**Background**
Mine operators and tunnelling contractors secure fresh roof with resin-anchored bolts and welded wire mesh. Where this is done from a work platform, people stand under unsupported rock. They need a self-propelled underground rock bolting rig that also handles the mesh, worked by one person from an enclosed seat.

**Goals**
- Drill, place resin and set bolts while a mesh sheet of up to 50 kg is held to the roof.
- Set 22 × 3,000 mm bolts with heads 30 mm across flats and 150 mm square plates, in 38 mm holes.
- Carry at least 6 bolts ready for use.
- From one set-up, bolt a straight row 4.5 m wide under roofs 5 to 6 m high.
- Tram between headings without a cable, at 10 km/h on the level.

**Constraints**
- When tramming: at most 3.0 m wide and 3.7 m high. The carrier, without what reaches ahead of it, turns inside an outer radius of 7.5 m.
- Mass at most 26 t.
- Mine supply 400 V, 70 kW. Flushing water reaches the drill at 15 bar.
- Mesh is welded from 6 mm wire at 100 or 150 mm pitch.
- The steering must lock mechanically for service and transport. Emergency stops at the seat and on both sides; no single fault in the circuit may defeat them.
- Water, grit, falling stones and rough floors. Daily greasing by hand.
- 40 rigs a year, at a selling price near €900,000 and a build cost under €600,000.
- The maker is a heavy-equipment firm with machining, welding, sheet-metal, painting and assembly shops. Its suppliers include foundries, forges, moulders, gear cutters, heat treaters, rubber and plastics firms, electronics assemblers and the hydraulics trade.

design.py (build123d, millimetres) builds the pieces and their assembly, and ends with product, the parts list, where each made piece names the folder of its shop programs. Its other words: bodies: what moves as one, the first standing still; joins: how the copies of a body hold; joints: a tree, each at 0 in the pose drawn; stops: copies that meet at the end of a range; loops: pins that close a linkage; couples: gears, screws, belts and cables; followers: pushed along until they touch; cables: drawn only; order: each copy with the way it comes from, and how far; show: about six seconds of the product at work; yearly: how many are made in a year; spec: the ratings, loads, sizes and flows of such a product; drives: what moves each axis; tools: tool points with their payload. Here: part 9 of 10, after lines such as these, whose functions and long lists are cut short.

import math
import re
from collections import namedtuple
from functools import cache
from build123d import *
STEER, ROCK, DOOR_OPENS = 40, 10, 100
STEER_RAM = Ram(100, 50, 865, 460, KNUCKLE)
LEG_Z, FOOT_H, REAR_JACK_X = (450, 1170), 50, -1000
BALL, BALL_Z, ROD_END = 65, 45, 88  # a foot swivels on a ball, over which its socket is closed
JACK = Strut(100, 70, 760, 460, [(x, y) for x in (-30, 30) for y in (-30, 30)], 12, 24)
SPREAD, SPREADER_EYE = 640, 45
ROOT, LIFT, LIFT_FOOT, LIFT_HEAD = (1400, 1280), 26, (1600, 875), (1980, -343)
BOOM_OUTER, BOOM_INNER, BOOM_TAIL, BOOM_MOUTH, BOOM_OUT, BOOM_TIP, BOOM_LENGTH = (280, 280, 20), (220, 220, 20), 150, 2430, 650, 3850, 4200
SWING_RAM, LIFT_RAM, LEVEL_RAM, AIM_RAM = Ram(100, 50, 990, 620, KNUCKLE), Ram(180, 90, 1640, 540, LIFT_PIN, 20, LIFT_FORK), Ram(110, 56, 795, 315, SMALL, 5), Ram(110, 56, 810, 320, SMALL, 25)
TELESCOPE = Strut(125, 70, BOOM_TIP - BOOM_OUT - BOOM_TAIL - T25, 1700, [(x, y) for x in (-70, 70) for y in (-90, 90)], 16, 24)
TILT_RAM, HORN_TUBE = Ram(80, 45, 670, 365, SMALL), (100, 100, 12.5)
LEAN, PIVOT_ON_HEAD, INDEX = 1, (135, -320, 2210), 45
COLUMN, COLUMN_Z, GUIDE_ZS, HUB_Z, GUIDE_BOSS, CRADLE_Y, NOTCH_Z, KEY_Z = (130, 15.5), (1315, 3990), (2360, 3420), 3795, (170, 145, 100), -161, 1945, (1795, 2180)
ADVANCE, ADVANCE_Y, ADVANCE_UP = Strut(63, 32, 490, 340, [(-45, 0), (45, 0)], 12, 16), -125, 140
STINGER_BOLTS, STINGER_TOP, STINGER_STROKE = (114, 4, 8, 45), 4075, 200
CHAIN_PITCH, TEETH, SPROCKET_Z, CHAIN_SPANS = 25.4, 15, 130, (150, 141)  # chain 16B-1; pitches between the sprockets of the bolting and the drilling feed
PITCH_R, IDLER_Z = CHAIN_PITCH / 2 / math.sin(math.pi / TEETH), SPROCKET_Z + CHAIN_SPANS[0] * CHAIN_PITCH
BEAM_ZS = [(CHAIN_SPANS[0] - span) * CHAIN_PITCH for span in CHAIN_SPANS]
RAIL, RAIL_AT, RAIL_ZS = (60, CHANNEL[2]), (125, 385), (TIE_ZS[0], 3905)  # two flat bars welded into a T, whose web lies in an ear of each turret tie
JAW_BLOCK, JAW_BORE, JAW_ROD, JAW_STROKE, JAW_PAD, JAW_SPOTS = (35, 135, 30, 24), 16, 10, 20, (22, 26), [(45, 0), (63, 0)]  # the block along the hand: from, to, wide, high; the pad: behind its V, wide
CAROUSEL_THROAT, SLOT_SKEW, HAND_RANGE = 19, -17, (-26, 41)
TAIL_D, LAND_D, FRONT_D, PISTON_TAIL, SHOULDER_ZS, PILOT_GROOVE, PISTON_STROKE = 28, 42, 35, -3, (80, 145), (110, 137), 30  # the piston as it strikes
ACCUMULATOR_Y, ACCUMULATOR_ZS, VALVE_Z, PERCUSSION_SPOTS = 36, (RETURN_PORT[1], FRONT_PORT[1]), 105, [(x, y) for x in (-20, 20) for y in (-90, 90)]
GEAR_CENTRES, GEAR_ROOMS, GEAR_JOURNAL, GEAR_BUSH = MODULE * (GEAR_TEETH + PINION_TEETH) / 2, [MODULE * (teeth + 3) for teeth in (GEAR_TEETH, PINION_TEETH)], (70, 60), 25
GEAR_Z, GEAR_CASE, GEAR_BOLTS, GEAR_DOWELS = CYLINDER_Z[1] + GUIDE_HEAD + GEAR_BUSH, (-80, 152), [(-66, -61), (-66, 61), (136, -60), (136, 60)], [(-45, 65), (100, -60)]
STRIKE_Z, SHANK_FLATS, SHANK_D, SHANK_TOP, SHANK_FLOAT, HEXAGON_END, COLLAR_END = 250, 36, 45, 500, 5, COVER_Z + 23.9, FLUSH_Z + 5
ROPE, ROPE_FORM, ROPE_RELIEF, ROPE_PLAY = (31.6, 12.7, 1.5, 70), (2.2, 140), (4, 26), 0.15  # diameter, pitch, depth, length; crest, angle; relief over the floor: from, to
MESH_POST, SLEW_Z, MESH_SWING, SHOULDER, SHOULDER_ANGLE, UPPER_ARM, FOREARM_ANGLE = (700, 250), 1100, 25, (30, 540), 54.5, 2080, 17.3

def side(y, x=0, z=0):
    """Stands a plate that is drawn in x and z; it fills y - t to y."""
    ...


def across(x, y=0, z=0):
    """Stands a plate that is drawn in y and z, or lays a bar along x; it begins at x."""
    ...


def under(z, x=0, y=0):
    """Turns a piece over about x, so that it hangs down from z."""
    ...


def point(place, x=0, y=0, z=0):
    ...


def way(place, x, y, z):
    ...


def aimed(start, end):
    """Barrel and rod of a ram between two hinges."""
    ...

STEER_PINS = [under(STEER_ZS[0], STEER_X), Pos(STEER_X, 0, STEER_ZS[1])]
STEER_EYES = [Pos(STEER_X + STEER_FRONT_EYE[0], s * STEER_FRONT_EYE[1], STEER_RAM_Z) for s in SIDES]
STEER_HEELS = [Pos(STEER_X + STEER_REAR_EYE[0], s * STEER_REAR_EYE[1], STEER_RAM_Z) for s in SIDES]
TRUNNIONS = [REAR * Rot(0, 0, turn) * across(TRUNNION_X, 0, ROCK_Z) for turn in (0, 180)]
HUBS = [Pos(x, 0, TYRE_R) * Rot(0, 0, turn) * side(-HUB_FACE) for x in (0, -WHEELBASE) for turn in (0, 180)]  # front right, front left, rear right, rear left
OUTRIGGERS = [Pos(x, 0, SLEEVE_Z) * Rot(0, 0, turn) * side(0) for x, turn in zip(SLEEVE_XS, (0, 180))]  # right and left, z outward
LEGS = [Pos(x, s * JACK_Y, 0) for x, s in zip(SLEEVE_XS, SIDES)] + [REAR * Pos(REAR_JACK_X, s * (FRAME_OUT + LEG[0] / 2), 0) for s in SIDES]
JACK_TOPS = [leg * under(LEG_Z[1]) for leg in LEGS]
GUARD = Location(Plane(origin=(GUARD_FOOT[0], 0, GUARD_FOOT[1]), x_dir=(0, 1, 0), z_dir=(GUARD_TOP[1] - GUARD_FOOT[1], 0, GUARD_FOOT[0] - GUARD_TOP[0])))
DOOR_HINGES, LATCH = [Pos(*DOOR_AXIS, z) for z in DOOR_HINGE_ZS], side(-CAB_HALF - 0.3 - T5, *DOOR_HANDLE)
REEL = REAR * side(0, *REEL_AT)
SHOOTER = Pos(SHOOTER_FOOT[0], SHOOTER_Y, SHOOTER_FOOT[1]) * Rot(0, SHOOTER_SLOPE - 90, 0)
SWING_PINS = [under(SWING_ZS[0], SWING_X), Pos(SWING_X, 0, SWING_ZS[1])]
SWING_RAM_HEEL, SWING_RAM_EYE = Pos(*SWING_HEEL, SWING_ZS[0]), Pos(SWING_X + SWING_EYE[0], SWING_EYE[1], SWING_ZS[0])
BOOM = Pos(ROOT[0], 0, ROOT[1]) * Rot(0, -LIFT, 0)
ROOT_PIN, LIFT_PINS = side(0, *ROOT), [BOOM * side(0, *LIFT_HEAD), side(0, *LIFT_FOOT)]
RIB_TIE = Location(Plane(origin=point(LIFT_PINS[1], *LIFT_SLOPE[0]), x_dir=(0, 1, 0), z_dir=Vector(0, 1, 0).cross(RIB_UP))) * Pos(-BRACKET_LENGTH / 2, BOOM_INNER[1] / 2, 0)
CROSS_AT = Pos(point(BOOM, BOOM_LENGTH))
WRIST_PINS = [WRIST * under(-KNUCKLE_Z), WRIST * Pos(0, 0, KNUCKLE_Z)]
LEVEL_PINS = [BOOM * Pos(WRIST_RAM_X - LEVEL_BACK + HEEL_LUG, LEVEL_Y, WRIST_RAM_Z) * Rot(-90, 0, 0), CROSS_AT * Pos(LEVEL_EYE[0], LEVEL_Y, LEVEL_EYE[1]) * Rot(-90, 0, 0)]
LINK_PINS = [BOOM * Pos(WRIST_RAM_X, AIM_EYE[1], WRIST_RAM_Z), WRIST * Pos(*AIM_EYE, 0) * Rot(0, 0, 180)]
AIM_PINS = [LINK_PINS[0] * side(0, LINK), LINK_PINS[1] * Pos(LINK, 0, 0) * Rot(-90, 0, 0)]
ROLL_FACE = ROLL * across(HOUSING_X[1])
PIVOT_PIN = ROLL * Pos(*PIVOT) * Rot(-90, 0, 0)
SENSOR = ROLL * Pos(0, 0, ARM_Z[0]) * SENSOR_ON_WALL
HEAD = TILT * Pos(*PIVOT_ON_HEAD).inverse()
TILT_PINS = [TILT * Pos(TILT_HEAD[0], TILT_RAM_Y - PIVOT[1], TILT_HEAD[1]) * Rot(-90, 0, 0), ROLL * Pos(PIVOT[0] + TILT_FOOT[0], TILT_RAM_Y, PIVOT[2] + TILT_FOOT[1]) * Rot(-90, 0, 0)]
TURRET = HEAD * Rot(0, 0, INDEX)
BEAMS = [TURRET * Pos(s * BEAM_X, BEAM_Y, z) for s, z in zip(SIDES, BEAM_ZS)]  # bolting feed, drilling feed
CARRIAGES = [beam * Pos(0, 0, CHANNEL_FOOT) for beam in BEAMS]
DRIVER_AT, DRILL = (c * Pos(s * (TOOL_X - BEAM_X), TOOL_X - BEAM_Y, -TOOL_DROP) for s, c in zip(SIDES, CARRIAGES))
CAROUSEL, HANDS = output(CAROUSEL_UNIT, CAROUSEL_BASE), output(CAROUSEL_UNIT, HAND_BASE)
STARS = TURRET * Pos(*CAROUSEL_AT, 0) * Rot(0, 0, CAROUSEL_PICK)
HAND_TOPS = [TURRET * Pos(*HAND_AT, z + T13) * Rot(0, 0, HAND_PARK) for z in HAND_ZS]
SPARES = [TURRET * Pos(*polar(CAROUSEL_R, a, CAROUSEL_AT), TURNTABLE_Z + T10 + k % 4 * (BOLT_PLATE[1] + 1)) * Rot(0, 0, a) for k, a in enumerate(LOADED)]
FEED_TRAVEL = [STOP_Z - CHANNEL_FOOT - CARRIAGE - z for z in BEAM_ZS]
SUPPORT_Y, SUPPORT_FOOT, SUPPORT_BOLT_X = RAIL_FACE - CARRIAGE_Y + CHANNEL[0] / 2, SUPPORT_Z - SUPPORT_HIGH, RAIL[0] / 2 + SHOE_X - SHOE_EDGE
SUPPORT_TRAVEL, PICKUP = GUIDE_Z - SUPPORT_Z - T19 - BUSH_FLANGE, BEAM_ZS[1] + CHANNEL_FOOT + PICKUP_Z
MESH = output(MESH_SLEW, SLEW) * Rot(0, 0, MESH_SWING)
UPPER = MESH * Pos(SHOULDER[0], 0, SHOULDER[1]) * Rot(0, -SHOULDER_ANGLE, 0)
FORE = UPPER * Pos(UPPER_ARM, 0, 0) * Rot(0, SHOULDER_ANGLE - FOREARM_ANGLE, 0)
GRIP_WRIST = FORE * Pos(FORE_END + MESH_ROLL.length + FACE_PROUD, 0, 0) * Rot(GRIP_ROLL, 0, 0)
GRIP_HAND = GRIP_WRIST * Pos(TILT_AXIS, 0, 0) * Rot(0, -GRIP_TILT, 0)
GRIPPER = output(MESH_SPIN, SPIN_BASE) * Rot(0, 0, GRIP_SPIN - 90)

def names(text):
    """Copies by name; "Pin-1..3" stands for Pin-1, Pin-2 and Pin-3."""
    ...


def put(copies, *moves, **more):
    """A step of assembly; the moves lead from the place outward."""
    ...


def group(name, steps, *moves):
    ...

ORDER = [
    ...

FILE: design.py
    put("Screw M12x45-19..20", (0, -60, 0)),
    put("Lamp-5, Lamp lens-5", (110, 0, 0)),
    put("Lamp-6, Lamp lens-6", (110, 0, 0)),
    put("Bolt M10x25-72", (-40, 0, 0), (0, 0, -20)),
    put("Bolt M10x25-73", (-40, 0, 0), (0, 0, -20)),
    put("Bolt M8x16-10", (20, 0, 0), (0, 0, 90)),
    put("Bolt M8x16-11", (-20, 0, 0), (0, 0, 90)),
    put("Grommet-1", in_place="threaded"),
    put("Valve bank-1", (0, 0, -60), (0, -280, 0)),
    put("Bolt M10x25-74..75", (0, 50, 0)),
    *group("driver box", [
        put("Driver box-1"),
        put("Driver board-1", (0, -60, 0)),
        put("Screw M3x10-1..4", (0, -70, 0)),
        put("Driver box lid-1", (0, -30, 0)),
        put("Screw M3x10-5..8", (0, -40, 0)),
    ], (0, 0, -270)),
    put("Bolt M8x16-12..13", (0, 920, 0)),
    *group("valve box cover", [
        put("Valve box cover-1"),
        put("Cover handle-2", (0, -30, 0)),
        put("Nut M12-5..10", (0, 30, 0)),
    ], (0, -15, 0), (0, 0, 590)),
    put("Bolt M8x16-14", (0, -20, 0), (0, 0, 20)),
    put("Bolt M8x16-15..21", (0, -500, 0)),
    *group("hatch", [
        put("Hatch-1"),
        put("Cover handle-1", (0, -30, 0)),
    ], (0, -30, 0)),
    put("Bolt M12x30-31..36", (0, -80, 0)),
    put("Cabin mount-1..4", (0, 0, 80)),

    *group("cabin", [
        *group("cabin shell", [
            put("Cabin floor-1"),
            put("Cabin front post-1..2", (0, 0, 30)),
            put("Cabin front wall-1", (30, 0, 0)),
            put("Cabin knee-1", (0, 0, 30)),
            put("Cabin rear post-1..2", (0, 0, 30)),
            put("Cabin rear wall-1", (-30, 0, 0)),
            put("Cabin rail-1..2", (0, 0, 110)),
            put("Cabin door wall-1", (0, -30, 0)),
            put("Cabin left wall-1", (0, 30, 0)),
            put("Cabin roof-1", (0, 0, 80)),
            put("Lamp bracket-1..2", (30, 0, 0)),
            put("Handrail-1", (0, -30, 0)),
            put("Antenna mast-1", (0, 0, 30)),
            put("Guard cheek-1..2", (30, 0, 0)),
            *group("screen guard", [
                put("Guard hoop-1"),
                put("Guard hoop-2", way(GUARD, 0, 0, 60)),
                put("Guard bar-1..11", way(GUARD, 0, 0, -50)),
                put("Guard bar-12", way(GUARD, 0, 0, 40)),
                put("Guard bar-13", way(GUARD, 0, 0, 40)),
            ], way(GUARD, 0, 0, 30)),
        ]),
        put("Screen seal-1", (0, 0, -2060)),
        put("Screen glass-1", (0, 0, -850)),
        put("Shooter gland-1", (30, 0, 0)),
        put("Side window seal-1..2", (-30, 0, 0)),
        put("Side glass-1..2", (-30, 0, 0)),
        put("Side window seal-3", (0, 30, 0)),
        put("Side glass-3", (0, 30, 0)),
        put("Grommet-2", in_place="threaded"),
        put("Seat-1", way(GRIPPER, 0, -1650, 0)),
        put("Console-1", way(GRIP_WRIST, 0, 0, 560), (0, -1320, 0)),
        put("Bolt M10x25-76", (0, 0, 90), (0, -670, 0)),
        put("Bolt M10x25-77", (0, 0, 90), (0, -1010, 0)),
        put("Bolt M10x25-78", (0, 0, 90), (0, -670, 0)),
        put("Bolt M10x25-79", (0, 0, 90), (0, -1010, 0)),
        put("Bolt M10x25-80", (0, 0, 500), (-130, 0, 0), (0, -680, 0)),
        put("Bolt M10x25-81", (0, 0, 500), (-130, 0, 0), (0, -1000, 0)),
        put("Stop button-3", way(TURRET, -1200, 0, 0)),
        put("Bolt M8x16-22..23", (40, 0, 0)),
        put("Lamp-7, Lamp lens-7", (30, 0, 0)),
        put("Lamp-8, Lamp lens-8", (30, 0, 0)),
        put("Lamp-9, Lamp lens-9", (30, 0, 0)),
        put("Lamp-10, Lamp lens-10", (30, 0, 0)),
        put("Bolt M10x25-82..85", (-50, 0, 0)),
        put("Horn-1", (30, 0, 0)),
        put("Bolt M8x16-24..27", (40, 0, 0)),
        put("Bolt M10x25-86", (-50, 0, 0)),
    ], (0, 0, 600)),
    put("Bolt M20x200-3", (0, 0, 270), (0, -210, 0)),
    put("Bolt M20x200-4", (0, 0, 270), (0, -1490, 0)),
    put("Bolt M20x200-5", (0, 0, 1450), (-180, 0, 0), (0, -210, 0)),
    put("Bolt M20x200-6", (0, 0, 1450), (-180, 0, 0), (0, -1490, 0)),
    put("Cabin mount-5..8", (0, 0, -150)),
    put("Doubler-5..8", (0, 0, -90)),
    put("Nut M20-3..6", (0, 0, -90)),
    put("Nut M20-7..10", (0, 0, -70)),
    *group("shooter", [
        put("Shooter tube-1"),
        put("Shooter collar-1", way(SHOOTER, 0, 0, -70)),
        put("Fender arm-5", (0, 30, 0)),
        put("Forearm flange-2", (0, 30, 0)),
    ], way(SHOOTER, 0, 0, -300)),
    put("Screw M12x45-21..24", (0, 70, 0)),
    put("Nut M12-1..4", (0, -40, 0)),
    put("Shooter cap-1", way(SHOOTER, 0, 0, 110), (-250, 0, -250), (0, -700, 0)),
    *group("door", [
        put("Door-1"),
        put("Hinge socket-1, Hinge leaf-1", (0, -30, 0)),
        put("Hinge socket-2, Hinge leaf-2", (0, -30, 0)),
        put("Side window seal-4", (0, -30, 0)),
        put("Side glass-4", (0, -30, 0)),
        put("Door handle-1, Door latch-1", (-40, 0, 0), (0, -100, 0)),
        put("Bolt M8x16-28..31", (0, 50, 0)),
    ], (-40, 0, 0), (0, -90, 0)),
    put("Swing barrel-1, Swing rod-1", (240, 0, 0)),
    put("Knuckle pin-5", (0, 0, 103), (0, -180, 0), (980, 0, 0)),
    put("Grease nipple-9", (0, 0, 20), (30, 0, 0)),
    put("Pin cap-9", (0, 530, 0)),
    put("Bolt M16x40-29", (0, 0, -40), (0, 500, 0)),
    *group("swing post", [
        *group("swing post frame", [
            put("Post spine-1"),
            put("Post ear-1..2", (-30, 0, 0)),
            put("Main boss-6", (0, 0, 150)),
            put("Swing lever-1..2", (0, 0, -200)),
            put("Root lug-1", (0, -70, 0)),
            put("Root lug-2", (0, 70, 0)),
            put("Pin stop-12", (0, -30, 0)),
            put("Lift foot lug-1..2", (300, 0, 0)),
            put("Pin stop-16", (0, -30, 0)),
            put("Bracket plate-4", way(RIB_TIE, 0, 0, 300)),
            put("Tie plate-4", (0, 0, 260)),
            put("Main boss-5", (0, 0, -150)),
            put("Pin stop-15", (0, 0, 30)),
        ]),
        put("Main bush-9", (0, 0, -90)),
        put("Main bush-10..11", (0, 0, 450)),
        put("Main bush-12", (0, 0, -60), (0, 150, 0)),
        put("Grease nipple-10", (0, -30, 0)),
        put("Grease nipple-11", (0, 30, 0)),
    ], (470, 0, 0)),
    put("Main pin-5", (0, 0, -250), (0, 348, 0), (0, 0, 850)),
    put("Pin cap-10", (0, 510, 0)),
    put("Bolt M16x40-30", (0, 0, 420)),
    put("Main pin-6", (0, 0, 240)),
    put("Pin cap-11", (0, 510, 0)),
    put("Bolt M16x40-31", (0, 0, -60), (0, 480, 0)),
    put("Knuckle pin-6", (0, 0, 130)),
    put("Grease nipple-12", (0, 0, 30)),
    put("Pin cap-12", (190, 0, 0)),
    put("Bolt M16x40-32", (0, 0, -40), (80, 0, 0)),
    *group("boom", [
        *group("boom outer", [
            put("Boom outer tube-1"),
            put("Boom tail plate-1", way(BOOM, -30, 0, 0)),
            put("Root ear-1..2", way(BOOM, -30, 0, 0)),
            put("Root boss-1", (0, -90, 0)),
            put("Root boss-2", (0, 90, 0)),
            put("Mouth doubler-1", way(BOOM, 0, 0, 30)),
            put("Mouth doubler-2", (0, -30, 0)),
            put("Mouth doubler-3", way(BOOM, 0, 0, -30)),
            put("Mouth doubler-4", (0, 30, 0)),
            put("Lift head lug-1", (0, -140, 0)),
            put("Lift head lug-2", (0, 140, 0)),
            put("Pin stop-17", way(BOOM, 0, 0, -110)),
            put("Mouth collar-1", way(BOOM, 50, 0, 0)),
            put("Valve plate-2", (0, -30, 0)),
            put("Hose hanger-1..2", (0, -120, 0)),
            put("Boom cover top-1", way(BOOM, 0, 0, 70)),
            put("Boom cover-1", (0, -270, 0)),
            put("Cradle horn-1", (0, 30, 0)),
            put("Rest bracket-1", (0, 110, 0)),
            put("Weld pad-4", (0, -110, 0)),
        ]),
        put("Root bush-1", (0, -100, 0)),
        put("Root bush-2", (0, 100, 0)),
        put("Grease nipple-13", way(BOOM, 0, 0, 80)),
        put("Grease nipple-14", way(BOOM, 0, 0, -80)),
        put("Rest pad-1", (0, -180, 0)),
        put("Valve bank-2", way(BOOM, 0, 0, -190)),
        put("Bolt M10x25-87..88", (0, 330, 0)),
        *group("boom inner", [
            *group("boom inner frame", [
                put("Boom inner tube-1"),
                put("Tip plate-1", way(BOOM, 30, 0, 0)),
                put("Tip lug-1", (0, -80, 0)),
                put("Tip lug-2", (0, 80, 0)),
                put("Main collar-13", (0, -50, 0)),
                put("Pin stop-18", (0, -30, 0)),
                put("Main collar-14", (0, 50, 0)),
                put("Level gusset-1", way(BOOM, 0, 0, 30)),
                put("Level gusset-2", way(BOOM, 0, 0, -30)),
                put("Bracket plate-1", (0, 180, 0)),
                put("Heel lug-1", (0, 50, 0)),
                put("Heel lug-2", way(BOOM, 280, 0, 0)),
                put("Pin stop-19", (60, 0, 0)),
                put("Heel lug-3", way(BOOM, 0, 0, 70)),
                put("Heel lug-4", (0, -210, 0)),
                put("Pin stop-21", way(BOOM, 0, 0, 50)),
                put("Hose hanger-3", (0, -110, 0)),
                put("Wrist hoop-1", (0, -240, 0)),
                put("Wrist rail-1", way(BOOM, 0, 0, 190)),
            ]),
            put("Boom shim-17", way(BOOM, 0, 0, 40)),
            put("Puck-17", way(BOOM, 0, 0, 40)),
            put("Boom shim-18", (0, -40, 0)),
            put("Puck-18", (0, -40, 0)),
            put("Boom shim-19", way(BOOM, 0, 0, -40)),
            put("Puck-19", way(BOOM, 0, 0, -40)),
            put("Boom shim-20", (0, 40, 0)),
            put("Puck-20", (0, 40, 0)),
            put("Telescope barrel-1, Telescope rod-1", way(BOOM, -3020, 0, 0)),
            put("Bolt M24x70-9", way(BOOM, 100, 0, 0)),
        ], way(BOOM, 2280, 0, 0)),
        put("Screw M16x50-5..8", way(BOOM, -80, 0, 0)),
        put("Boom shim-21", way(BOOM, 180, 0, 0), way(BOOM, 0, 0, 30)),
        put("Boom pad-1", way(BOOM, 180, 0, 0), way(BOOM, 0, 0, 30)),
        put("Boom shim-22", way(BOOM, 60, 0, 0), (1440, 0, 0)),
        put("Boom pad-2", way(BOOM, 60, 0, 0), (1440, 0, 0)),
        put("Boom shim-23", way(BOOM, 180, 0, 0), way(BOOM, 0, 0, -30)),
        put("Boom pad-3", way(BOOM, 180, 0, 0), way(BOOM, 0, 0, -30)),
        put("Boom shim-24", way(BOOM, 60, 0, 0), (1440, 0, 0)),
        put("Boom pad-4", way(BOOM, 60, 0, 0), (1440, 0, 0)),
        put("Boom shim-25", way(BOOM, 0, 0, 60)),
        put("Bolt M16x40-33..34", way(BOOM, 0, 0, 60)),
        put("Boom shim-26", (0, -80, 0)),
        put("Bolt M16x40-35..36", (0, -80, 0)),
        put("Boom shim-27", way(BOOM, 0, 0, -60)),
        put("Bolt M16x40-37..38", way(BOOM, 0, 0, -60)),
        put("Boom shim-28", (0, 80, 0)),
        put("Bolt M16x40-39..40", (0, 80, 0)),
        put("Grease nipple-15, Grease nipple-19", way(BOOM, 0, 0, 60)),
        put("Grease nipple-16, Grease nipple-20", (0, -20, 0), way(BOOM, 0, 0, -230)),
        put("Grease nipple-17, Grease nipple-21", way(BOOM, 0, 0, -60)),
        put("Grease nipple-18, Grease nipple-22", (0, 60, 0)),
    ], way(BOOM, 210, 0, 0)),
    put("Root pin-1", (0, -650, 0)),
    put("Root cap-1", (0, 0, 30)),
    put("Root cap-2", (30, 0, 0)),
    put("Bolt M16x40-41..42", (0, -300, 0)),
    put("Bolt M16x40-43..44", (0, 300, 0)),
    put("Lift barrel-1, Lift rod-1", way(BOOM, 0, 0, -260)),
    put("Lift pin-1", (0, -960, 0)),
    put("Grease nipple-23", (0, -60, 0)),
    put("Pin cap-13", (0, 850, 0)),
    put("Bolt M16x40-45", (0, 100, 0)),
    put("Lift pin-2", (0, -370, 0)),
    put("Grease nipple-24", (0, -110, 0)),
    put("Pin cap-14", (0, 390, 0)),
    put("Bolt M16x40-46", (0, 150, 0)),
    *group("cross", [
        *group("cross frame", [
            put("Bracket plate-2"),
            put("Cross ear-1", (0, -50, 0)),
            put("Cross ear-2", (0, 50, 0)),
            put("Main boss-7", (0, 150, 0)),
            put("Cross tongue-1", (0, 0, -30)),
            put("Cross tongue-2", (0, 0, 30)),
            put("Knuckle boss-1", (0, 0, -80)),
            put("Knuckle boss-2", (0, 0, 80)),
            put("Cross bar-1", (0, 0, 30)),
            put("Cross bar-2", (0, 0, -30)),
            put("Level eye lug-1..2", (0, 120, 0)),
            put("Pin stop-20", (0, 30, 0)),
        ]),
        put("Main bush-13", (0, -90, 0)),
        put("Main bush-14", (0, 70, 0), (-200, 0, 0)),
        put("Grease nipple-25", way(BOOM, 0, 0, 30)),
        put("Knuckle bush-1", (0, 0, -90)),
        put("Knuckle bush-2", (0, 0, 90)),
    ], (210, 0, 0)),
    put("Main pin-7", (0, -240, 0)),
    put("Pin cap-15", (0, 20, 0), (-60, 0, 0), (0, 0, -300)),
    put("Bolt M16x40-47", (0, 200, 0)),
    put("Level barrel-1, Level rod-1", (386, 0, 791)),
    put("Small pin-3", (0, 140, 0)),
    put("Grease nipple-26", (0, 50, 0)),
    put("Small cap-3", (440, 0, -215)),
    put("Bolt M12x30-37", (0, -31, 0), (740, 0, 0)),
    put("Small pin-4", (0, 130, 0)),
    put("Grease nipple-27", (0, 30, 0)),
    put("Small cap-4", (0, -40, 0)),
    put("Bolt M12x30-38", (0, -60, 0)),
    *group("side cylinder", [
        put("Aim barrel-1, Aim rod-1"),
        put("Cardan link-1", way(LINK_PINS[0], -100, 0, 0)),
        put("Cardan link-2", way(LINK_PINS[1], -100, 0, 0)),
        put("Small pin-5", (0, -140, 0)),
        put("Grease nipple-28", (0, -50, 0)),
        put("Small cap-5", (0, 50, 0)),
        put("Bolt M12x30-39", (0, 70, 0)),
        put("Small pin-6", (0, -130, 0)),
        put("Grease nipple-29", (0, -30, 0)),
        put("Small cap-6", (0, 40, 0)),
        put("Bolt M12x30-40", (0, 60, 0)),
    ], way(BOOM, 740, 0, 0)),
    put("Small pin-7", way(BOOM, 0, 0, 110)),
    put("Grease nipple-30", way(BOOM, 0, 0, 50)),
    put("Small cap-7", (0, -90, 0)),
    put("Bolt M12x30-41", way(BOOM, 0, 0, -60)),
    *group("roll unit", [
        *group("wrist fork", [
            put("Wrist plate-1"),
            put("Spindle-1", (50, 0, 0)),
            put("Spindle end-1", (30, 0, 0)),
            put("Wrist lug-1..4", (-30, 0, 0)),
            put("Pin stop-22", (0, 0, -30)),
            put("Pin stop-23", (0, 0, 30)),
            put("Aim eye lug-1..2", (-30, 0, 0)),
            put("Pin stop-24", (0, 0, 30)),
        ]),
        put("Roll spacer-1", (620, 0, 0)),
        *group("roll bearing", [
            *group("roll housing frame", [
                put("Roll housing-1"),
                put("Roll seat-1", (-100, 0, 0)),
                put("Roll seat-2", (140, 0, 0)),
                put("Hose comb-1", (120, 0, 0)),
            ]),
            put("Roll bush-2", (-140, 0, 0)),
            put("Roll bush-1", (-100, 0, 0)),
            put("Roll bush-3", (140, 0, 0)),
            put("Roll bush-4", (140, 0, 0)),
            put("Grease nipple-31..32", (0, 50, 0)),
        ], (540, 0, 0)),
        put("Roll actuator-1, Roll shaft-1", (50, 0, 0)),
        put("Screw M12x45-25..26", (440, 0, 0)),
        put("Screw M12x45-27", (60, 0, 0), (0, 0, 60)),
        put("Screw M12x45-28", (60, 0, 0), (0, 0, 60)),
        put("Screw M12x45-29..31", (440, 0, 0)),
        put("Screw M12x45-32", (60, 0, 0), (0, 0, -100)),
        put("Screw M12x45-33..36", (440, 0, 0)),
        put("Screw M16x50-9, Screw M16x50-12", (-800, 0, 0)),
        put("Screw M16x50-10..11", (-100, 0, 0), (0, 0, -25), (-700, 0, 0)),
        put("Screw M16x50-13..14", (-100, 0, 0), (0, 0, 25), (-700, 0, 0)),
    ], (140, 0, 0)),
    put("Knuckle pin-7", (0, 0, -130)),
    put("Knuckle pin-8", (0, 0, 130)),
    put("Grease nipple-33", (0, 0, -30)),
    put("Grease nipple-34", (0, 0, 30)),
    put("Pin cap-16..17", (0, 200, 0)),
    put("Bolt M16x40-48", (0, 0, 40), (0, 80, 0)),
    put("Bolt M16x40-49", (0, 0, -40), (0, 80, 0)),
    put("Small pin-8", (0, 0, 110)),
    put("Grease nipple-35", (0, 0, 30)),
    put("Small cap-8", (0, -90, 0)),
    put("Bolt M12x30-42", (0, 0, -60)),
    *group("head arm", [
        put("Arm base-1"),
        put("Arm round-1", (0, 0, 30)),
        put("Pivot lug-1", (0, 60, 0)),
        put("Pivot lug-2", (0, 0, 30)),
        put("Main collar-15", (0, 50, 0)),
        put("Pin stop-25", (0, 30, 0)),
        put("Main collar-16", (0, -40, 0), (0, 0, 20)),
        put("Arm web-1", (30, 0, 0)),
        put("Arm wall-1", (0, 0, 270)),
        put("Arm top-1", (0, 0, 50)),
        put("Ram lug-1..2", (0, 0, 30)),
        put("Pin stop-26", (0, 30, 0)),
        put("Tower-1", (0, 0, 30)),
        put("Head box back-1", (0, 0, 30)),
        put("Head box post-1", (-40, 0, 0)),
        put("Head box post-2", (0, -30, 0)),
        put("Roll guard-1", (190, 0, 0)),
        put("Roll rail-1", (0, -120, 0)),
    ], (500, 0, 0)),
    put("Screw M16x50-15..21", (0, 0, 320)),
    put("Screw M16x50-22", (0, 0, 60), (0, -40, 0)),
    put("Angle sensor-1", way(SENSOR, 0, 0, 30)),
    put("Bolt M8x16-32", way(SENSOR, 0, 0, -20), (0, 500, 0)),
    put("Valve bank-3", (0, -30, 0)),
    put("Bolt M10x25-89..90", (0, 50, 0)),
    put("Head box cover-1", (0, -130, 0)),
    put("Bolt M8x16-33..35", (-40, 0, 0)),
    put("Bolt M8x16-36", (20, 0, 0), (0, 0, 20)),
    put("Bolt M8x16-37..38", (40, 0, 0)),
    *group("cradle", [
        *group("cradle frame", [
            put("Cradle back-1"),
            put("Bracket plate-3", (0, -30, 0)),
            put("Pivot ear-1", (0, -60, 0)),
            put("Pivot ear-2", way(HEAD, 0, 0, -30)),
            put("Main boss-8", (0, -150, 0)),
            put("Cradle gusset-1..2", (0, -220, 0)),
            put("Cradle horn-2", (0, -220, 0)),
            put("Ram lug-3..4", (0, -120, 0)),
            put("Pin stop-27", way(HEAD, 40, 0, 0)),
            put("Key guide-1", (0, 30, 0)),
            put("Hose hanger-4", way(HEAD, 30, 0, 0)),
            put("Guide saddle-1..4", (0, 30, 0)),
            put("Guide boss-1..2", (0, 70, 0)),
        ]),
        put("Main bush-15", (0, -90, 0)),
        put("Main bush-16", (0, 180, 0)),
        put("Grease nipple-36", way(HEAD, 30, 0, 0)),
        put("Guide bush-2", way(HEAD, 0, 0, 1180)),
        put("Guide bush-3", way(HEAD, 0, 0, 80)),
        put("Guide bush-1", way(HEAD, 0, 0, 60), (0, 30, 0)),
        put("Guide bush-4", way(HEAD, 0, 0, -60), (0, 30, 0)),
        put("Wiper-1", way(HEAD, 0, 0, 15), (0, 30, 0)),
        put("Wiper-2", way(HEAD, 0, 0, -15), (0, 30, 0)),
        put("Wiper-3", way(HEAD, 0, 0, 30)),
        put("Wiper-4", way(HEAD, 0, 0, -15), (0, 30, 0)),
        put("Grease nipple-37..38", way(TURRET, 0, -20, 0), way(TURRET, 100, 0, 0)),
    ], way(HEAD, 0, 0, 210)),
    put("Main pin-8", (0, 290, 0)),
    put("Pin cap-18", (-190, 0, 0)),
    put("Bolt M16x40-50", (0, -90, 0), (0, 0, 130), (-130, 0, 0)),
    put("Tilt barrel-1, Tilt rod-1", (220, 0, 0)),
    put("Small pin-9", (0, 110, 0)),
    put("Grease nipple-39", (0, 30, 0)),
    put("Small cap-9", (110, 0, 0)),
    put("Bolt M12x30-43", (0, -40, 0), (0, 0, 430)),
    put("Small pin-10", (0, -110, 0)),
    put("Grease nipple-40", (0, -30, 0)),
    put("Small cap-10", (0, 20, 0), way(HEAD, 150, 0, 0)),
    put("Bolt M12x30-44", (0, 32, 0), way(HEAD, 150, 0, 0)),
    *group("column", [
        *group("column frame", [
            put("Column-1"),
            put("Column foot-1", way(HEAD, 0, 0, -30)),
            put("Column key-1", (0, -30, 0)),
        ]),
        put("Advance barrel-1, Advance rod-1", way(HEAD, 0, -100, 0)),
        put("Screw M12x45-37..38", way(HEAD, 0, 0, -60)),
        put("Index shaft-1, Index actuator-1", way(HEAD, 0, 0, -40)),
        put("Screw M12x280-1..3", way(HEAD, 0, 0, -330)),
    ], way(HEAD, 0, 0, -1660)),
    put("Bolt M16x40-51", way(HEAD, 0, 0, 45), way(HEAD, 30, 0, 0)),
    *group("turret", [
        *group("turret frame", [
            put("Bolting channel-1"),
            put("Turret shelf-1", way(TURRET, 270, 0, 0)),
            put("Turret tie-1..3", way(TURRET, 70, 0, 0)),
            put("Drilling channel-1", way(TURRET, 70, 0, 0)),
            put("Guide boss-3", way(HEAD, 0, 0, 80)),
            put("Beam end-1", way(TURRET, -90, 0, 0)),
            put("Beam end-2", way(TURRET, 90, 0, 0)),
            put("Beam spacer-1..5", way(TURRET, -30, 0, 0)),
            put("Beam spacer-6..10", way(TURRET, 30, 0, 0)),
            put("Bolting channel-2", way(TURRET, -160, 0, 0)),
            put("Drilling channel-2", way(TURRET, 90, 0, 0)),
            *group("support rail", [
                put("Support rail-1"),
                put("Support rail-2", way(TURRET, 0, 70, 0)),
                put("Pin stop-36", way(TURRET, 0, -30, 0)),
            ], way(TURRET, 70, 0, 0)),
            put("Tie plate-1..2", way(HEAD, 0, 0, 170)),
            put("Idler cheek-1..2", way(TURRET, -170, 0, 0)),
            put("Idler cheek-3", way(TURRET, 100, 0, 0)),
            put("Idler cheek-4", way(HEAD, 0, 0, 170)),
            put("Pin stop-28", (0, 60, 0)),
            put("Pin stop-29", (0, -60, 0)),
            put("Motor cheek-1", way(TURRET, -90, 0, 0)),
            put("Motor cheek-2..3", way(TURRET, 90, 0, 0)),
            put("Motor cheek-4", way(TURRET, 0, -180, 0)),
            put("Feed foot-1..2", way(HEAD, 0, 0, -30)),
            put("Bolting guard-1", way(TURRET, 0, -30, 0)),
            put("Drilling guard-1", way(TURRET, 0, -30, 0)),
            put("Head post foot-1..2", way(TURRET, -70, 0, 0)),
            put("Head post-1", way(TURRET, -50, 0, 0)),
            put("Journal-3", way(HEAD, 0, 0, 40)),
            put("Cartridge pipe-1", way(HEAD, 0, 0, 3900)),
        ]),
        put("Guide bush-5", way(HEAD, 0, 0, 70)),
        put("Guide bush-6", way(HEAD, 0, 0, -3870)),
        put("Wiper-5", way(HEAD, 0, 0, 30)),
        put("Wiper-6", way(HEAD, 0, 0, -3830)),
        put("Grease nipple-41", way(TURRET, 0, -30, 0)),
        put("Drive sprocket-1..2", way(TURRET, 0, 170, 0)),
        put("Feed motor-1, Feed motor shaft-1", way(TURRET, -100, 0, 0)),
        put("Feed motor-2, Feed motor shaft-2", way(TURRET, 100, 0, 0)),
        put("Bolt M12x30-45..48", way(TURRET, -230, 0, 0)),
        put("Bolt M12x30-49..52", way(TURRET, 230, 0, 0)),
        put("Idler sprocket-1..2", way(HEAD, 0, 0, 160)),
        put("Small pin-11", way(TURRET, 105, 0, 0), way(HEAD, 0, 0, 120)),
        put("Small pin-12", way(TURRET, -105, 0, 0), way(HEAD, 0, 0, 120)),
        put("Grease nipple-42", way(TURRET, 20, 0, 0), way(TURRET, 0, -100, 0)),
        put("Grease nipple-43", way(TURRET, -20, 0, 0), way(TURRET, 0, -100, 0)),
        put("Small cap-11..12", way(HEAD, 0, 0, 120)),
        put("Bolt M12x30-53", way(TURRET, -40, 0, 0), way(HEAD, 0, 0, 110)),
        put("Bolt M12x30-54", way(TURRET, 60, 0, 0)),
        put("Bolting chain-1", in_place="threaded"),
        put("Drilling chain-1", in_place="threaded"),
        *group("bolting carriage", [
            *group("bolting carriage frame", [
                put("Carriage plate-1"),
                put("Chain anchor-1", way(TURRET, 0, -30, 0)),
            ]),
            put("Chain link-1..2", way(TURRET, 0, -60, 0)),
            put("Screw M12x45-39", way(HEAD, 0, 0, -100)),
            put("Screw M12x45-40", way(HEAD, 0, 0, 100)),
            put("Screw M12x45-41", way(TURRET, -430, 0, 0)),
            put("Screw M12x45-42", way(TURRET, 160, 0, 0)),
            put("Nut M12-11", way(TURRET, 110, 0, 0)),
            put("Nut M12-12", way(TURRET, -390, 0, 0)),
            put("Slide shoe-1..2", way(TURRET, 0, -30, 0)),
            put("Shoe strap-1..2", way(TURRET, 0, -30, 0)),
            put("Bolt M10x65-1..6", way(TURRET, 0, -90, 0)),
            put("Bolt driver-1, Driver socket-1", way(TURRET, 0, 30, 0)),
            put("Bolt M16x40-52..53", way(TURRET, 0, -70, 0)),
        ], way(HEAD, 0, 0, 3930)),
        *group("drilling carriage", [
            *group("drilling carriage frame", [
                put("Carriage plate-2"),
                put("Chain anchor-2", way(TURRET, 0, -30, 0)),
                put("Eye plate-11", way(TURRET, 0, 30, 0)),
            ]),
            put("Chain link-3..4", way(TURRET, 0, -60, 0)),
            put("Screw M12x45-43", way(HEAD, 0, 0, -100)),
            put("Screw M12x45-44", way(HEAD, 0, 0, 100)),
            put("Screw M12x45-45", way(TURRET, -160, 0, 0)),
            put("Screw M12x45-46", way(TURRET, 430, 0, 0)),
            put("Nut M12-13", way(TURRET, 390, 0, 0)),
            put("Nut M12-14", way(TURRET, -110, 0, 0)),
            put("Slide shoe-3..4", way(TURRET, 0, -30, 0)),
            put("Shoe strap-3..4", way(TURRET, 0, -30, 0)),
            put("Bolt M10x65-7..12", way(TURRET, 0, -90, 0)),
            *group("rock drill", [
                put("Gear case-1"),
                put("Gear bush-1", way(HEAD, 0, 0, 100)),
                put("Drill motor-1, Drill motor shaft-1", way(HEAD, 0, 0, -100)),
                put("Screw M8x25-1..4", way(HEAD, 0, 0, -210)),
                put("Chuck buffer-1", way(HEAD, 0, 0, 100)),
                put("Thrust bearing-1", way(HEAD, 0, 0, 100)),
                put("Chuck gear-1", way(HEAD, 0, 0, 100)),
                put("Drill pinion-1", way(HEAD, 0, 0, 100)),
                put("Dowel-1..2", way(HEAD, 0, 0, 60)),
                *group("gear cover", [
                    put("Gear cover-1"),
                    put("Gear bush-2", way(HEAD, 0, 0, 60)),
                    put("Shank bush-2", way(HEAD, 0, 0, -50)),
                ], way(HEAD, 0, 0, 50)),
                put("Screw M12x45-47..50", way(HEAD, 0, 0, 80)),
                put("Drill shank-1", way(HEAD, 0, 0, 100)),
                *group("flushing head", [
                    put("Flushing head-1"),
                    put("Water seal-1..2", in_place="threaded"),
                    put("Shank bush-1", way(HEAD, 0, 0, 50)),
                ], way(HEAD, 0, 0, 220)),
                put("Bolt M10x25-91..94", way(HEAD, 0, 0, 220)),
                *group("striker", [
                    put("Drill cylinder-1"),
                    *group("piston guide", [
                        put("Piston guide-1"),
                        put("Nose seal-1", in_place="threaded"),
                    ], way(HEAD, 0, 0, 70)),
                    put("Drill piston-1", way(HEAD, 0, 0, -310)),
                    *group("liner", [
                        put("Drill liner-1"),
                        put("Tail seal-1", in_place="threaded"),
                    ], way(HEAD, 0, 0, -110)),
                ], way(HEAD, 0, 0, -240)),
                put("Drill back cover-1", way(HEAD, 0, 0, -30)),
                put("Screw M12x280-4..7", way(HEAD, 0, 0, -310)),
                put("Accumulator-1..2", way(TURRET, -40, 0, 0)),
                put("Shuttle valve-1", way(TURRET, 0, 30, 0)),
                put("Screw M8x25-5..8", way(TURRET, 0, 80, 0)),
            ], way(TURRET, 0, 30, 0)),
            put("Bolt M16x40-54..55", way(TURRET, 0, -70, 0)),
        ], way(HEAD, 0, 0, 3550)),
        *group("steel support", [
            *group("steel support frame", [
                put("Steel support-1"),
                put("Eye plate-12", way(HEAD, 0, 0, 30)),
                put("Drag rod-1", way(TURRET, 0, -90, 0)),
            ]),
            put("Journal bush-6", way(HEAD, 0, 0, 50)),
            put("Slide shoe-5..6", way(TURRET, 0, 60, 0)),
            put("Shoe strap-5..6", way(TURRET, 0, 30, 0)),
            put("Bolt M10x65-13..18", way(TURRET, 0, 90, 0)),
        ], way(HEAD, 0, 0, 3550)),
        put("Small cap-17", way(HEAD, 0, 0, -20), way(TURRET, 0, 250, 0)),
        put("Small cap-18", way(HEAD, 0, 0, -20), way(TURRET, 0, 250, 0)),
        put("Screw M12x45-59", way(HEAD, 0, 0, -50), way(TURRET, 0, 250, 0)),
        put("Carousel motor-1, Carousel motor shaft-1", way(HEAD, 0, 0, 30)),
        put("Carousel motor-2, Carousel motor shaft-2", way(HEAD, 0, 0, 30), way(TURRET, -450, 150, 0)),
        put("Bolt M12x30-55..57", way(HEAD, 0, 0, -60)),
        put("Bolt M12x30-58..60", way(HEAD, 0, 0, -60)),
        *group("hands", [
            put("Hand flange-1"),
            put("Hand shaft-1", way(HEAD, 0, 0, 30)),
            put("Bolt hand-1..2", way(HEAD, 0, 0, 2360)),
            put("Journal-4", way(HEAD, 0, 0, 30)),
        ], way(HEAD, 0, 0, 30), way(TURRET, -450, 0, 0)),
        put("Jaw cylinder-1..2, Hand jaw-1..2", way(HEAD, 0, 0, 30)),
        put("Screw M8x25-9..12", way(HEAD, 0, 0, -40)),
        put("Bolt M10x25-95", way(HEAD, 0, 0, 50)),
        put("Bolt M10x25-96", way(HEAD, 0, 0, 30), way(TURRET, -30, 0, 0)),
        put("Bolt M10x25-97", way(HEAD, 0, 0, 820)),
        *group("carousel", [
            put("Carousel floor-1"),
            put("Carousel shaft-1", way(HEAD, 0, 0, 30)),
            put("Carousel star-1..3", way(HEAD, 0, 0, 2910)),
            put("Journal-5", way(HEAD, 0, 0, 30)),
        ], way(TURRET, -250, 0, 0)),
        put("Carousel grip-1..2", way(HEAD, 0, 0, 20)),
        put("Bolt M10x25-98", way(HEAD, 0, 0, 40), way(TURRET, 0, 20, 0)),
        put("Bolt M10x25-99", way(HEAD, 0, 0, 40), way(TURRET, 0, 110, 0)),
        put("Bolt M10x25-100", way(HEAD, 0, 0, 40), way(TURRET, 0, 110, 0)),
        *group("upper spare bolt", [
            put("Rock bolt-2"),
            put("Bolt plate-2", way(HEAD, 0, 0, 3000)),
        ], way(SPARES[1] * Rot(0, 0, SLOT_SKEW), 180, 0, 0)),
        *group("lower spare bolt", [
            put("Rock bolt-1"),
            put("Bolt plate-1", way(HEAD, 0, 0, 3000)),
        ], way(SPARES[0] * Rot(0, 0, SLOT_SKEW), 180, 0, 0)),
        put("Rock bolt-3", way(HEAD, 0, 0, 50)),
        put("Bolt plate-3", way(HEAD, 0, 0, 3100)),
        put("Carousel gate-1..3", way(STARS * Rot(0, 0, -100), 200, 0, 0)),
        put("Bolt M10x25-101..106", way(HEAD, 0, 0, 40)),
        *group("top guide", [
            *group("top guide frame", [
                put("Feed stop-1"),
                put("Top guide-1", way(HEAD, 0, 0, 30)),
            ]),
            put("Journal bush-3..5", way(HEAD, 0, 0, 50)),
        ], way(HEAD, 0, 0, 370)),
        put("Screw M12x45-51", way(TURRET, 0, 50, 0), way(TURRET, -250, 0, 0)),
        put("Screw M12x45-52", way(TURRET, 0, 50, 0), way(TURRET, -180, 0, 0)),
        put("Screw M12x45-53..54", way(TURRET, 0, 60, 0)),
        put("Nut M12-15", way(TURRET, 0, -25, 0), way(HEAD, 0, 0, 50), way(TURRET, 20, 0, 0), way(HEAD, 0, 0, 200)),
        put("Nut M12-16", way(TURRET, 0, -25, 0), way(TURRET, -6, 0, 0), way(HEAD, 0, 0, 230)),
        put("Nut M12-17", way(TURRET, 0, -25, 0), way(TURRET, -6, 0, 0), way(HEAD, 0, 0, 230)),
        put("Nut M12-18", way(TURRET, 0, -25, 0), way(TURRET, 6, 0, 0), way(HEAD, 0, 0, 230)),
        put("Head post cap-1", way(HEAD, 0, 0, 30)),
        put("Screw M16x50-23", way(HEAD, 0, 0, 90)),
        put("Drill steel-1", way(HEAD, 0, 0, ROPE[3]), way(HEAD, 0, 0, 3100), lead=-ROPE[1], at=list(point(DRILL, 0, 0, SHANK_TOP))),
    ], way(HEAD, 0, 0, 250), way(TURRET, 0, 70, 0)),
    put("Screw M12x45-55..58", way(TURRET, 0, -160, 0)),
    put("Nut M12-19", way(TURRET, 0, 28, 0), (0, 280, 0), way(TURRET, 500, 0, 0)),
    put("Nut M12-20", way(TURRET, 0, 28, 0), (0, 280, 0), way(TURRET, 500, 0, 0)),
    put("Nut M12-21", way(TURRET, 0, 28, 0), (-40, 0, 0), way(TURRET, 0, 120, 0)),
    put("Nut M12-22", way(TURRET, 0, 28, 0), (-40, 0, 0), way(TURRET, 0, 120, 0)),
    put("Stinger barrel-1, Stinger rod-1", way(HEAD, 0, 0, 400)),
    put("Screw M8x25-13..16", way(HEAD, 0, 0, 120)),
    put("Stinger cap-1", way(HEAD, 0, 0, 150)),
    put("Stinger pad-1", way(HEAD, 0, 0, 100)),
    put("Valve bank-4", (0, 0, -10), (0, -30, 0), (-560, 0, 0), (0, 0, 400)),
    put("Bolt M10x25-107", (0, 0, 85), (0, 30, 0)),
    put("Bolt M10x25-108", (0, 0, 70)),
    put("Mesh slew-1, Mesh slew shaft-1", (0, 0, 350)),
    put("Screw M16x50-24..35", (0, 0, -190), (-40, 0, 0), (0, -1560, 0)),
    *group("mesh post", [
        put("Mesh post base-1"),
        put("Ram lug-5..6", (0, 0, 30)),
        put("Pin stop-31", (0, -60, 0)),
        put("Mesh post web-1", (0, 0, 30)),
        put("Mesh post cheek-1", way(MESH, 0, -60, 0)),
        put("Mesh post cheek-2", way(MESH, 0, 60, 0)),
        put("Pin stop-30", way(MESH, 0, -30, 0)),
    ], way(MESH, 0, 260, 0)),
    put("Screw M16x50-36..47", (0, 0, 690)),
    *group("upper arm", [
        *group("upper arm frame", [
            put("Upper arm belly-1"),
            put("Heel lug-5", way(MESH, 0, -70, 0)),
            put("Heel lug-6", way(MESH, 0, 70, 0)),
            put("Pin stop-32", way(MESH, 0, -30, 0)),
            put("Ram lug-7", way(MESH, 0, -70, 0)),
            put("Ram lug-8", way(MESH, 0, 70, 0)),
            put("Pin stop-34", way(MESH, 0, -50, 0)),
            put("Upper arm side-1", way(MESH, 0, -30, 0)),
            put("Upper arm side-2", way(MESH, 0, 30, 0)),
            put("Pin stop-33", way(MESH, 0, -30, 0)),
            put("Upper arm back-1", way(UPPER, 0, 0, 130)),
            put("Eye plate-9", way(UPPER, 0, 0, 30)),
            put("Knuckle boss-3", way(MESH, 0, -80, 0)),
            put("Knuckle boss-4", way(MESH, 0, 80, 0)),
        ]),
        put("Knuckle bush-3", way(MESH, 0, -90, 0)),
        put("Knuckle bush-4", way(MESH, 0, 90, 0)),
        put("Grease nipple-44..45", way(UPPER, -60, 0, 0)),
    ], (0, 0, 210)),
    put("Shoulder pin-1", way(MESH, 0, -270, 0)),
    put("Pin cap-19", way(MESH, 0, 30, 0)),
    put("Bolt M16x40-56", way(MESH, 0, 70, 0)),
    put("Shoulder barrel-1, Shoulder rod-1", way(MESH, 880, 0, 0)),
    put("Small pin-13", way(MESH, 0, -180, 0), (0, 0, 2310)),
    put("Grease nipple-46", way(MESH, 0, -110, 0)),
    put("Small cap-13", way(MESH, 0, 100, 0)),
    put("Bolt M12x30-61", way(MESH, 0, 120, 0)),
    put("Small pin-14", way(MESH, 0, -160, 0)),
    put("Grease nipple-47", way(MESH, 0, -70, 0)),
    put("Small cap-14", way(MESH, 0, 70, 0)),
    put("Bolt M12x30-62", way(MESH, 0, 90, 0)),

    *group("forearm", [
        *group("forearm outer", [
            put("Forearm outer tube-1"),
            put("Tie plate-3", way(FORE, -30, 0, 0)),
            put("Forearm ear-1", way(MESH, 0, -70, 0)),
            put("Forearm ear-2", way(MESH, 0, 70, 0)),
            put("Pin stop-35", way(MESH, 0, -50, 0)),
            put("Knuckle boss-5", way(MESH, 0, -80, 0)),
            put("Knuckle boss-6", way(MESH, 0, 80, 0)),
            put("Reach bracket-1", way(MESH, 0, -180, 0)),
            put("Forearm collar-1", way(FORE, 40, 0, 0)),
        ]),
        put("Knuckle bush-5", way(MESH, 0, -90, 0)),
        put("Knuckle bush-6", way(MESH, 0, 90, 0)),
        put("Grease nipple-48..49", way(FORE, -60, 0, 0)),
        *group("forearm inner", [
            *group("forearm inner frame", [
                put("Forearm inner tube-1"),
                put("Forearm end plate-1", way(FORE, 30, 0, 0)),
                put("Forearm third tube-1", way(FORE, 30, 0, 0)),
                put("Forearm flange-3", way(FORE, 30, 0, 0)),
                put("Chain bar-1", way(MESH, 0, -60, 0)),
                put("Chain bar-2", way(MESH, 0, 60, 0)),
            ]),
            put("Forearm puck-1", way(FORE, 0, 0, 30)),
            put("Forearm puck-2", way(MESH, 0, -30, 0)),
            put("Forearm puck-3", way(FORE, 0, 0, -30)),
            put("Forearm puck-4", way(MESH, 0, 30, 0)),
        ], way(FORE, 310, 0, 0)),
        put("Forearm shim-1", way(FORE, 130, 0, 0), way(FORE, 0, 0, 60)),
        put("Forearm pad-1", way(FORE, 130, 0, 0), way(FORE, 0, 0, 60)),
        put("Forearm shim-2", way(MESH, 1930, 0, 0)),
        put("Forearm pad-2", way(MESH, 1930, 0, 0)),
        put("Forearm shim-3", way(FORE, 130, 0, 0), way(MESH, 1780, 0, 0)),
        put("Forearm pad-3", way(FORE, 130, 0, 0), way(MESH, 1780, 0, 0)),
        put("Forearm shim-4", way(MESH, 1930, 0, 0)),
        put("Forearm pad-4", way(MESH, 1930, 0, 0)),
        put("Forearm shim-5", way(FORE, 0, 0, 50)),
        put("Forearm shim-9", way(FORE, 0, 0, 50)),
        put("Bolt M8x16-39..40", way(FORE, 0, 0, 50)),
        put("Forearm shim-6", way(MESH, 0, -50, 0)),
        put("Forearm shim-10", way(MESH, 0, -50, 0)),
        put("Bolt M8x16-41..42", way(MESH, 0, -50, 0)),
        put("Forearm shim-7", way(FORE, 0, 0, -90)),
        put("Forearm shim-11", way(FORE, 0, 0, -90)),
        put("Bolt M8x16-43..44", way(FORE, 0, 0, -90)),
        put("Forearm shim-8", way(MESH, 0, 50, 0)),
        put("Forearm shim-12", way(MESH, 0, 50, 0)),
        put("Bolt M8x16-45..46", way(MESH, 0, 50, 0)),
        put("Reach barrel-1, Reach rod-1", way(FORE, 0, 0, -190)),
        put("Bolt M12x30-63..64", way(FORE, -60, 0, 0)),
        put("Screw M16x50-48", way(FORE, 60, 0, 0)),
    ], way(FORE, 200, 0, 0)),
    put("Elbow pin-1", way(MESH, 0, -210, 0)),
    put("Pin cap-20", way(MESH, 0, 30, 0)),
    put("Bolt M16x40-57", way(MESH, 0, 70, 0)),
    put("Elbow barrel-1, Elbow rod-1", way(MESH, 790, 0, 0)),
    put("Small pin-15", way(MESH, 0, -160, 0)),
    put("Grease nipple-50", way(MESH, 0, -70, 0)),
    put("Small cap-15", way(MESH, 0, 70, 0)),
    put("Bolt M12x30-65", way(MESH, 0, 90, 0)),
    put("Small pin-16", way(MESH, 0, -120, 0)),
    put("Grease nipple-51", way(MESH, 0, -50, 0)),
    put("Small cap-16", way(MESH, 0, 30, 0)),
    put("Bolt M12x30-66", way(MESH, 0, 60, 0)),
    put("Grip roll actuator-1, Grip roll shaft-1", way(FORE, 30, 0, 0)),
    put("Bolt M12x30-67", way(FORE, -40, 0, 0), way(MESH, 0, 50, 0)),
    put("Bolt M12x30-68", way(FORE, -40, 0, 0), way(FORE, 0, 0, 260)),
    put("Bolt M12x30-69", way(FORE, -40, 0, 0), way(MESH, 0, -50, 0)),
    put("Bolt M12x30-70", way(FORE, -40, 0, 0), way(MESH, 0, 120, 0)),
    *group("grip wrist", [
        put("Wrist face plate-1"),
        put("Wrist side plate-1", way(GRIP_WRIST, 0, 40, 0)),
    ], way(FORE, 30, 0, 0)),
    put("Bolt M12x30-71..74", way(FORE, 330, 0, 0)),
    put("Grip tilt actuator-1, Grip tilt shaft-1", way(GRIP_WRIST, 0, -30, 0)),
    put("Bolt M12x30-75..78", way(GRIP_WRIST, 0, 60, 0)),
    *group("grip hand", [
        *group("grip hand frame", [
            put("Tilt arm-1"),
            put("Tilt shelf-1", way(GRIP_HAND, 40, 0, 0)),
        ]),
        put("Spin motor-1, Spin shaft-1", way(GRIP_HAND, 30, 0, 0)),
        put("Bolt M10x25-109..112", way(GRIP_HAND, -60, 0, 0)),
    ], way(GRIP_WRIST, 0, -30, 0)),
    put("Bolt M10x25-113..120", way(GRIP_WRIST, 0, -60, 0)),
    *group("gripper", [
        put("Hand flange-2"),
        put("Gripper beam-1", way(GRIP_HAND, 30, 0, 0)),
        put("Eye plate-10", way(GRIPPER, 0, -30, 0)),
        put("Gripper lug-1", way(GRIP_HAND, 30, 0, 0)),
        put("Claw plate-1", way(GRIPPER, 30, 0, 0)),
        put("Claw rest-1..2", way(GRIP_HAND, 30, 0, 0)),
        put("Claw-1..2", way(GRIP_HAND, 30, 0, 0)),
    ], way(GRIP_HAND, 30, 0, 0)),
    put("Bolt M10x25-121..122", way(GRIP_HAND, 100, 0, 0)),
    put("Grip barrel-1, Grip rod-1", way(GRIPPER, -30, 0, 0)),
    put("Screw M8x25-17", way(GRIPPER, 40, 0, 0), way(GRIP_HAND, 20, 0, 0)),
    put("Screw M8x25-18", way(GRIPPER, 40, 0, 0), way(GRIP_HAND, 20, 0, 0)),
    *group("claw", [
        put("Claw plate-2"),
        put("Gripper slider-1", way(GRIPPER, 30, 0, 0)),
        put("Claw rest-3..4", way(GRIP_HAND, 30, 0, 0)),
        put("Claw-3..4", way(GRIP_HAND, 30, 0, 0)),
    ], way(GRIPPER, -270, 0, 0)),
    put("Bolt M10x25-123", way(GRIPPER, -50, 0, 0)),
    put("Bolt M8x16-47..48", way(GRIP_WRIST, 0, -40, 0)),
    put("Rim-1, Tyre-1", (0, -340, 0)),
    put("Wheel nut-1..10", (0, -160, 0)),
    put("Rim-2, Tyre-2", (0, 340, 0)),
    put("Wheel nut-11..20", (0, 160, 0)),
    put("Rim-3, Tyre-3", (0, -323, 0), (0, 0, -720)),
    put("Wheel nut-21..30", (0, -160, 0)),
    put("Rim-4, Tyre-4", (0, 310, 0)),
    put("Wheel nut-31..40", (0, 160, 0)),
]


def hinge(name, on, moves, place, span=None, **more):
    """A joint about the z of a place."""
    return {"name": name, "type": "hinge", "on": on, "moves": moves, "at": list(place.position), "axis": list(way(place, 0, 0, 1)), **({"range": list(span)} if span else {}), **more}


def slide(name, on, moves, place, span, **more):
    return hinge(name, on, moves, place, span, **{"type": "slide", **more})


def ram_joints(name, on, ram, heel, eye, **more):
    """The barrel swings on its pin, and the rod runs between the ends of its stroke."""
    out = (eye.position - heel.position).length - ram.closed
    return [hinge(f"{name} cylinder", on, f"{name} barrel", heel), slide(f"{name} stroke", f"{name} barrel", f"{name} rod", aimed(heel, eye)[0] * across(0), (-out, ram.stroke - out), **more)]


def loop(first, second, place):
    return {"between": [first, second], "at": list(place.position), "axis": list(way(place, 0, 0, 1))}


def drive(joint, by, rated, peak, speed, brake=True):
    return {"joint": joint, "by": names(by), "rated": rated, "peak": peak, "speed": speed, "brake": brake}


WHEELS, JACKS, FEET = ([f"{end} {hand} {what}" for end in ("front", "rear") for hand in ("right", "left")] for what in ("wheel", "jack", "foot"))
JACK_OUT = LEG_Z[1] - ROD_END - JACK.closed
JAWS = ("lower jaw", "upper jaw")
FEED_RATIO = math.degrees(1 / PITCH_R)

JOINTS = [
    hinge("steering", "front frame", "rear frame", STEER_PINS[1], (-STEER, STEER)),
    *[j for hand, heel, eye in zip(("right", "left"), STEER_HEELS, STEER_EYES) for j in ram_joints(f"{hand} steering", "rear frame", STEER_RAM, heel, eye)],
    hinge("axle rock", "rear frame", "rear axle", TRUNNIONS[0], (-ROCK, ROCK), holds_by="load"),
    *[hinge(wheel, "front frame" if k < 2 else "rear axle", wheel, Pos(hub.position) * Rot(-90, 0, 0)) for k, (wheel, hub) in enumerate(zip(WHEELS, HUBS))],
    *[slide(f"{hand} outrigger", "front frame", f"{hand} outrigger", place, (-SPREAD, 0), after={jack: -JACK_OUT}) for hand, place, jack in zip(("right", "left"), OUTRIGGERS, JACKS)],
    *[slide(jack, on, jack, top, (-JACK_OUT, JACK.stroke - JACK_OUT)) for jack, on, top in zip(JACKS, ("right outrigger", "left outrigger", "rear frame", "rear frame"), JACK_TOPS)],
    *[hinge(foot, jack, foot, leg * Pos(0, 0, BALL_Z), type="ball", slack=True) for foot, jack, leg in zip(FEET, JACKS, LEGS)],
    *[hinge(reel, "rear frame", reel, REEL) for reel in ("hose reel", "cable reel")],
    hinge("door", "front frame", "door", DOOR_HINGES[0] * under(0), (0, DOOR_OPENS), holds_by=names("Door latch-1, Cabin door wall-1"), after={"latch": 90}),
    hinge("latch", "door", "latch", LATCH, (0, 90), holds_by=names("Door latch-1, Door handle-1")),
    hinge("boom swing", "front frame", "swing post", SWING_PINS[1], (-30, 30)),
    *ram_joints("swing", "front frame", SWING_RAM, SWING_RAM_HEEL, SWING_RAM_EYE),
    hinge("boom lift", "swing post", "boom", ROOT_PIN, (-20 - LIFT, 50 - LIFT)),
    *ram_joints("lift", "boom", LIFT_RAM, *LIFT_PINS),
    slide("boom telescope", "boom", "boom slide", BOOM * across(BOOM_MOUTH), (-BOOM_OUT, TELESCOPE.stroke - BOOM_OUT)),
    hinge("wrist tilt", "boom slide", "cross", CROSS_AT * side(0), (LIFT - 50, LIFT + 20)),
    *ram_joints("level", "boom slide", LEVEL_RAM, *LEVEL_PINS),
    hinge("wrist swing", "cross", "wrist", WRIST_PINS[1], (-30, 30)),
    hinge("heel link", "boom slide", "heel link", LINK_PINS[0]),
    *ram_joints("aim", "heel link", AIM_RAM, *AIM_PINS, type="turn-slide"),
    hinge("eye link", "aim rod", "eye link", AIM_PINS[1]),
    hinge("head roll", "wrist", "roll housing", ROLL_FACE, (-180, 180)),
    hinge("head tilt", "roll housing", "cradle", PIVOT_PIN, (LEAN - 81, LEAN + 9)),
    *ram_joints("tilt", "cradle", TILT_RAM, *TILT_PINS),
    slide("head advance", "cradle", "column", HEAD * Pos(0, 0, GUIDE_ZS[0]), (ADVANCE_UP - ADVANCE.stroke, ADVANCE_UP)),
    slide("stinger", "column", "stinger", HEAD * Pos(0, 0, COLUMN_Z[1]), (0, STINGER_STROKE)),
    hinge("index", "column", "turret", HEAD * Pos(0, 0, HUB_Z), (-2 * INDEX, 0)),
    *[j for k, tool in enumerate(("bolt", "drill")) for j in (slide(f"{tool} feed", "turret", f"{tool} carriage", CARRIAGES[k], (0, FEED_TRAVEL[k])),
                                                             hinge(f"{tool} sprocket", "turret", f"{tool} sprocket", BEAMS[k] * across(0, 0, SPROCKET_Z)),
                                                             hinge(f"{tool} idler", "turret", f"{tool} idler", BEAMS[k] * across(0, 0, IDLER_Z - BEAM_ZS[k])))],
    slide("steel support", "turret", "steel support", TURRET * Pos(*RAIL_AT, SUPPORT_FOOT), (0, SUPPORT_TRAVEL)),
    hinge("bolt spin", "bolt carriage", "bolt socket", DRIVER_AT * Pos(0, 0, 450)),
    hinge("drill spin", "drill carriage", "drill chuck", DRILL * Pos(0, 0, GEAR_Z)),
    hinge("drill pinion", "drill carriage", "drill pinion", DRILL * Pos(GEAR_CENTRES, 0, GEAR_Z)),
    slide("shank float", "drill chuck", "drill shank", DRILL * Pos(0, 0, GEAR_Z), (0, SHANK_FLOAT), holds_by="load"),
    slide("percussion", "drill carriage", "drill piston", DRILL * Pos(0, 0, VALVE_Z), (-PISTON_STROKE, 0)),
    hinge("carousel", "turret", "carousel", CAROUSEL),
    hinge("bolt hands", "turret", "hands", HANDS, HAND_RANGE),  # from behind the bolt circle, through the pick-up place at -17, to the socket
    *[slide(jaw, "hands", jaw, top * across(JAW_BLOCK[1], 0, JAW_BLOCK[3] / 2), (0, JAW_STROKE)) for jaw, top in zip(JAWS, HAND_TOPS)],
    hinge("mesh swing", "front frame", "mesh post", MESH, (-90 - MESH_SWING, 90 - MESH_SWING)),
    hinge("mesh shoulder", "mesh post", "upper arm", UPPER * side(0), (25 - SHOULDER_ANGLE, 85 - SHOULDER_ANGLE)),
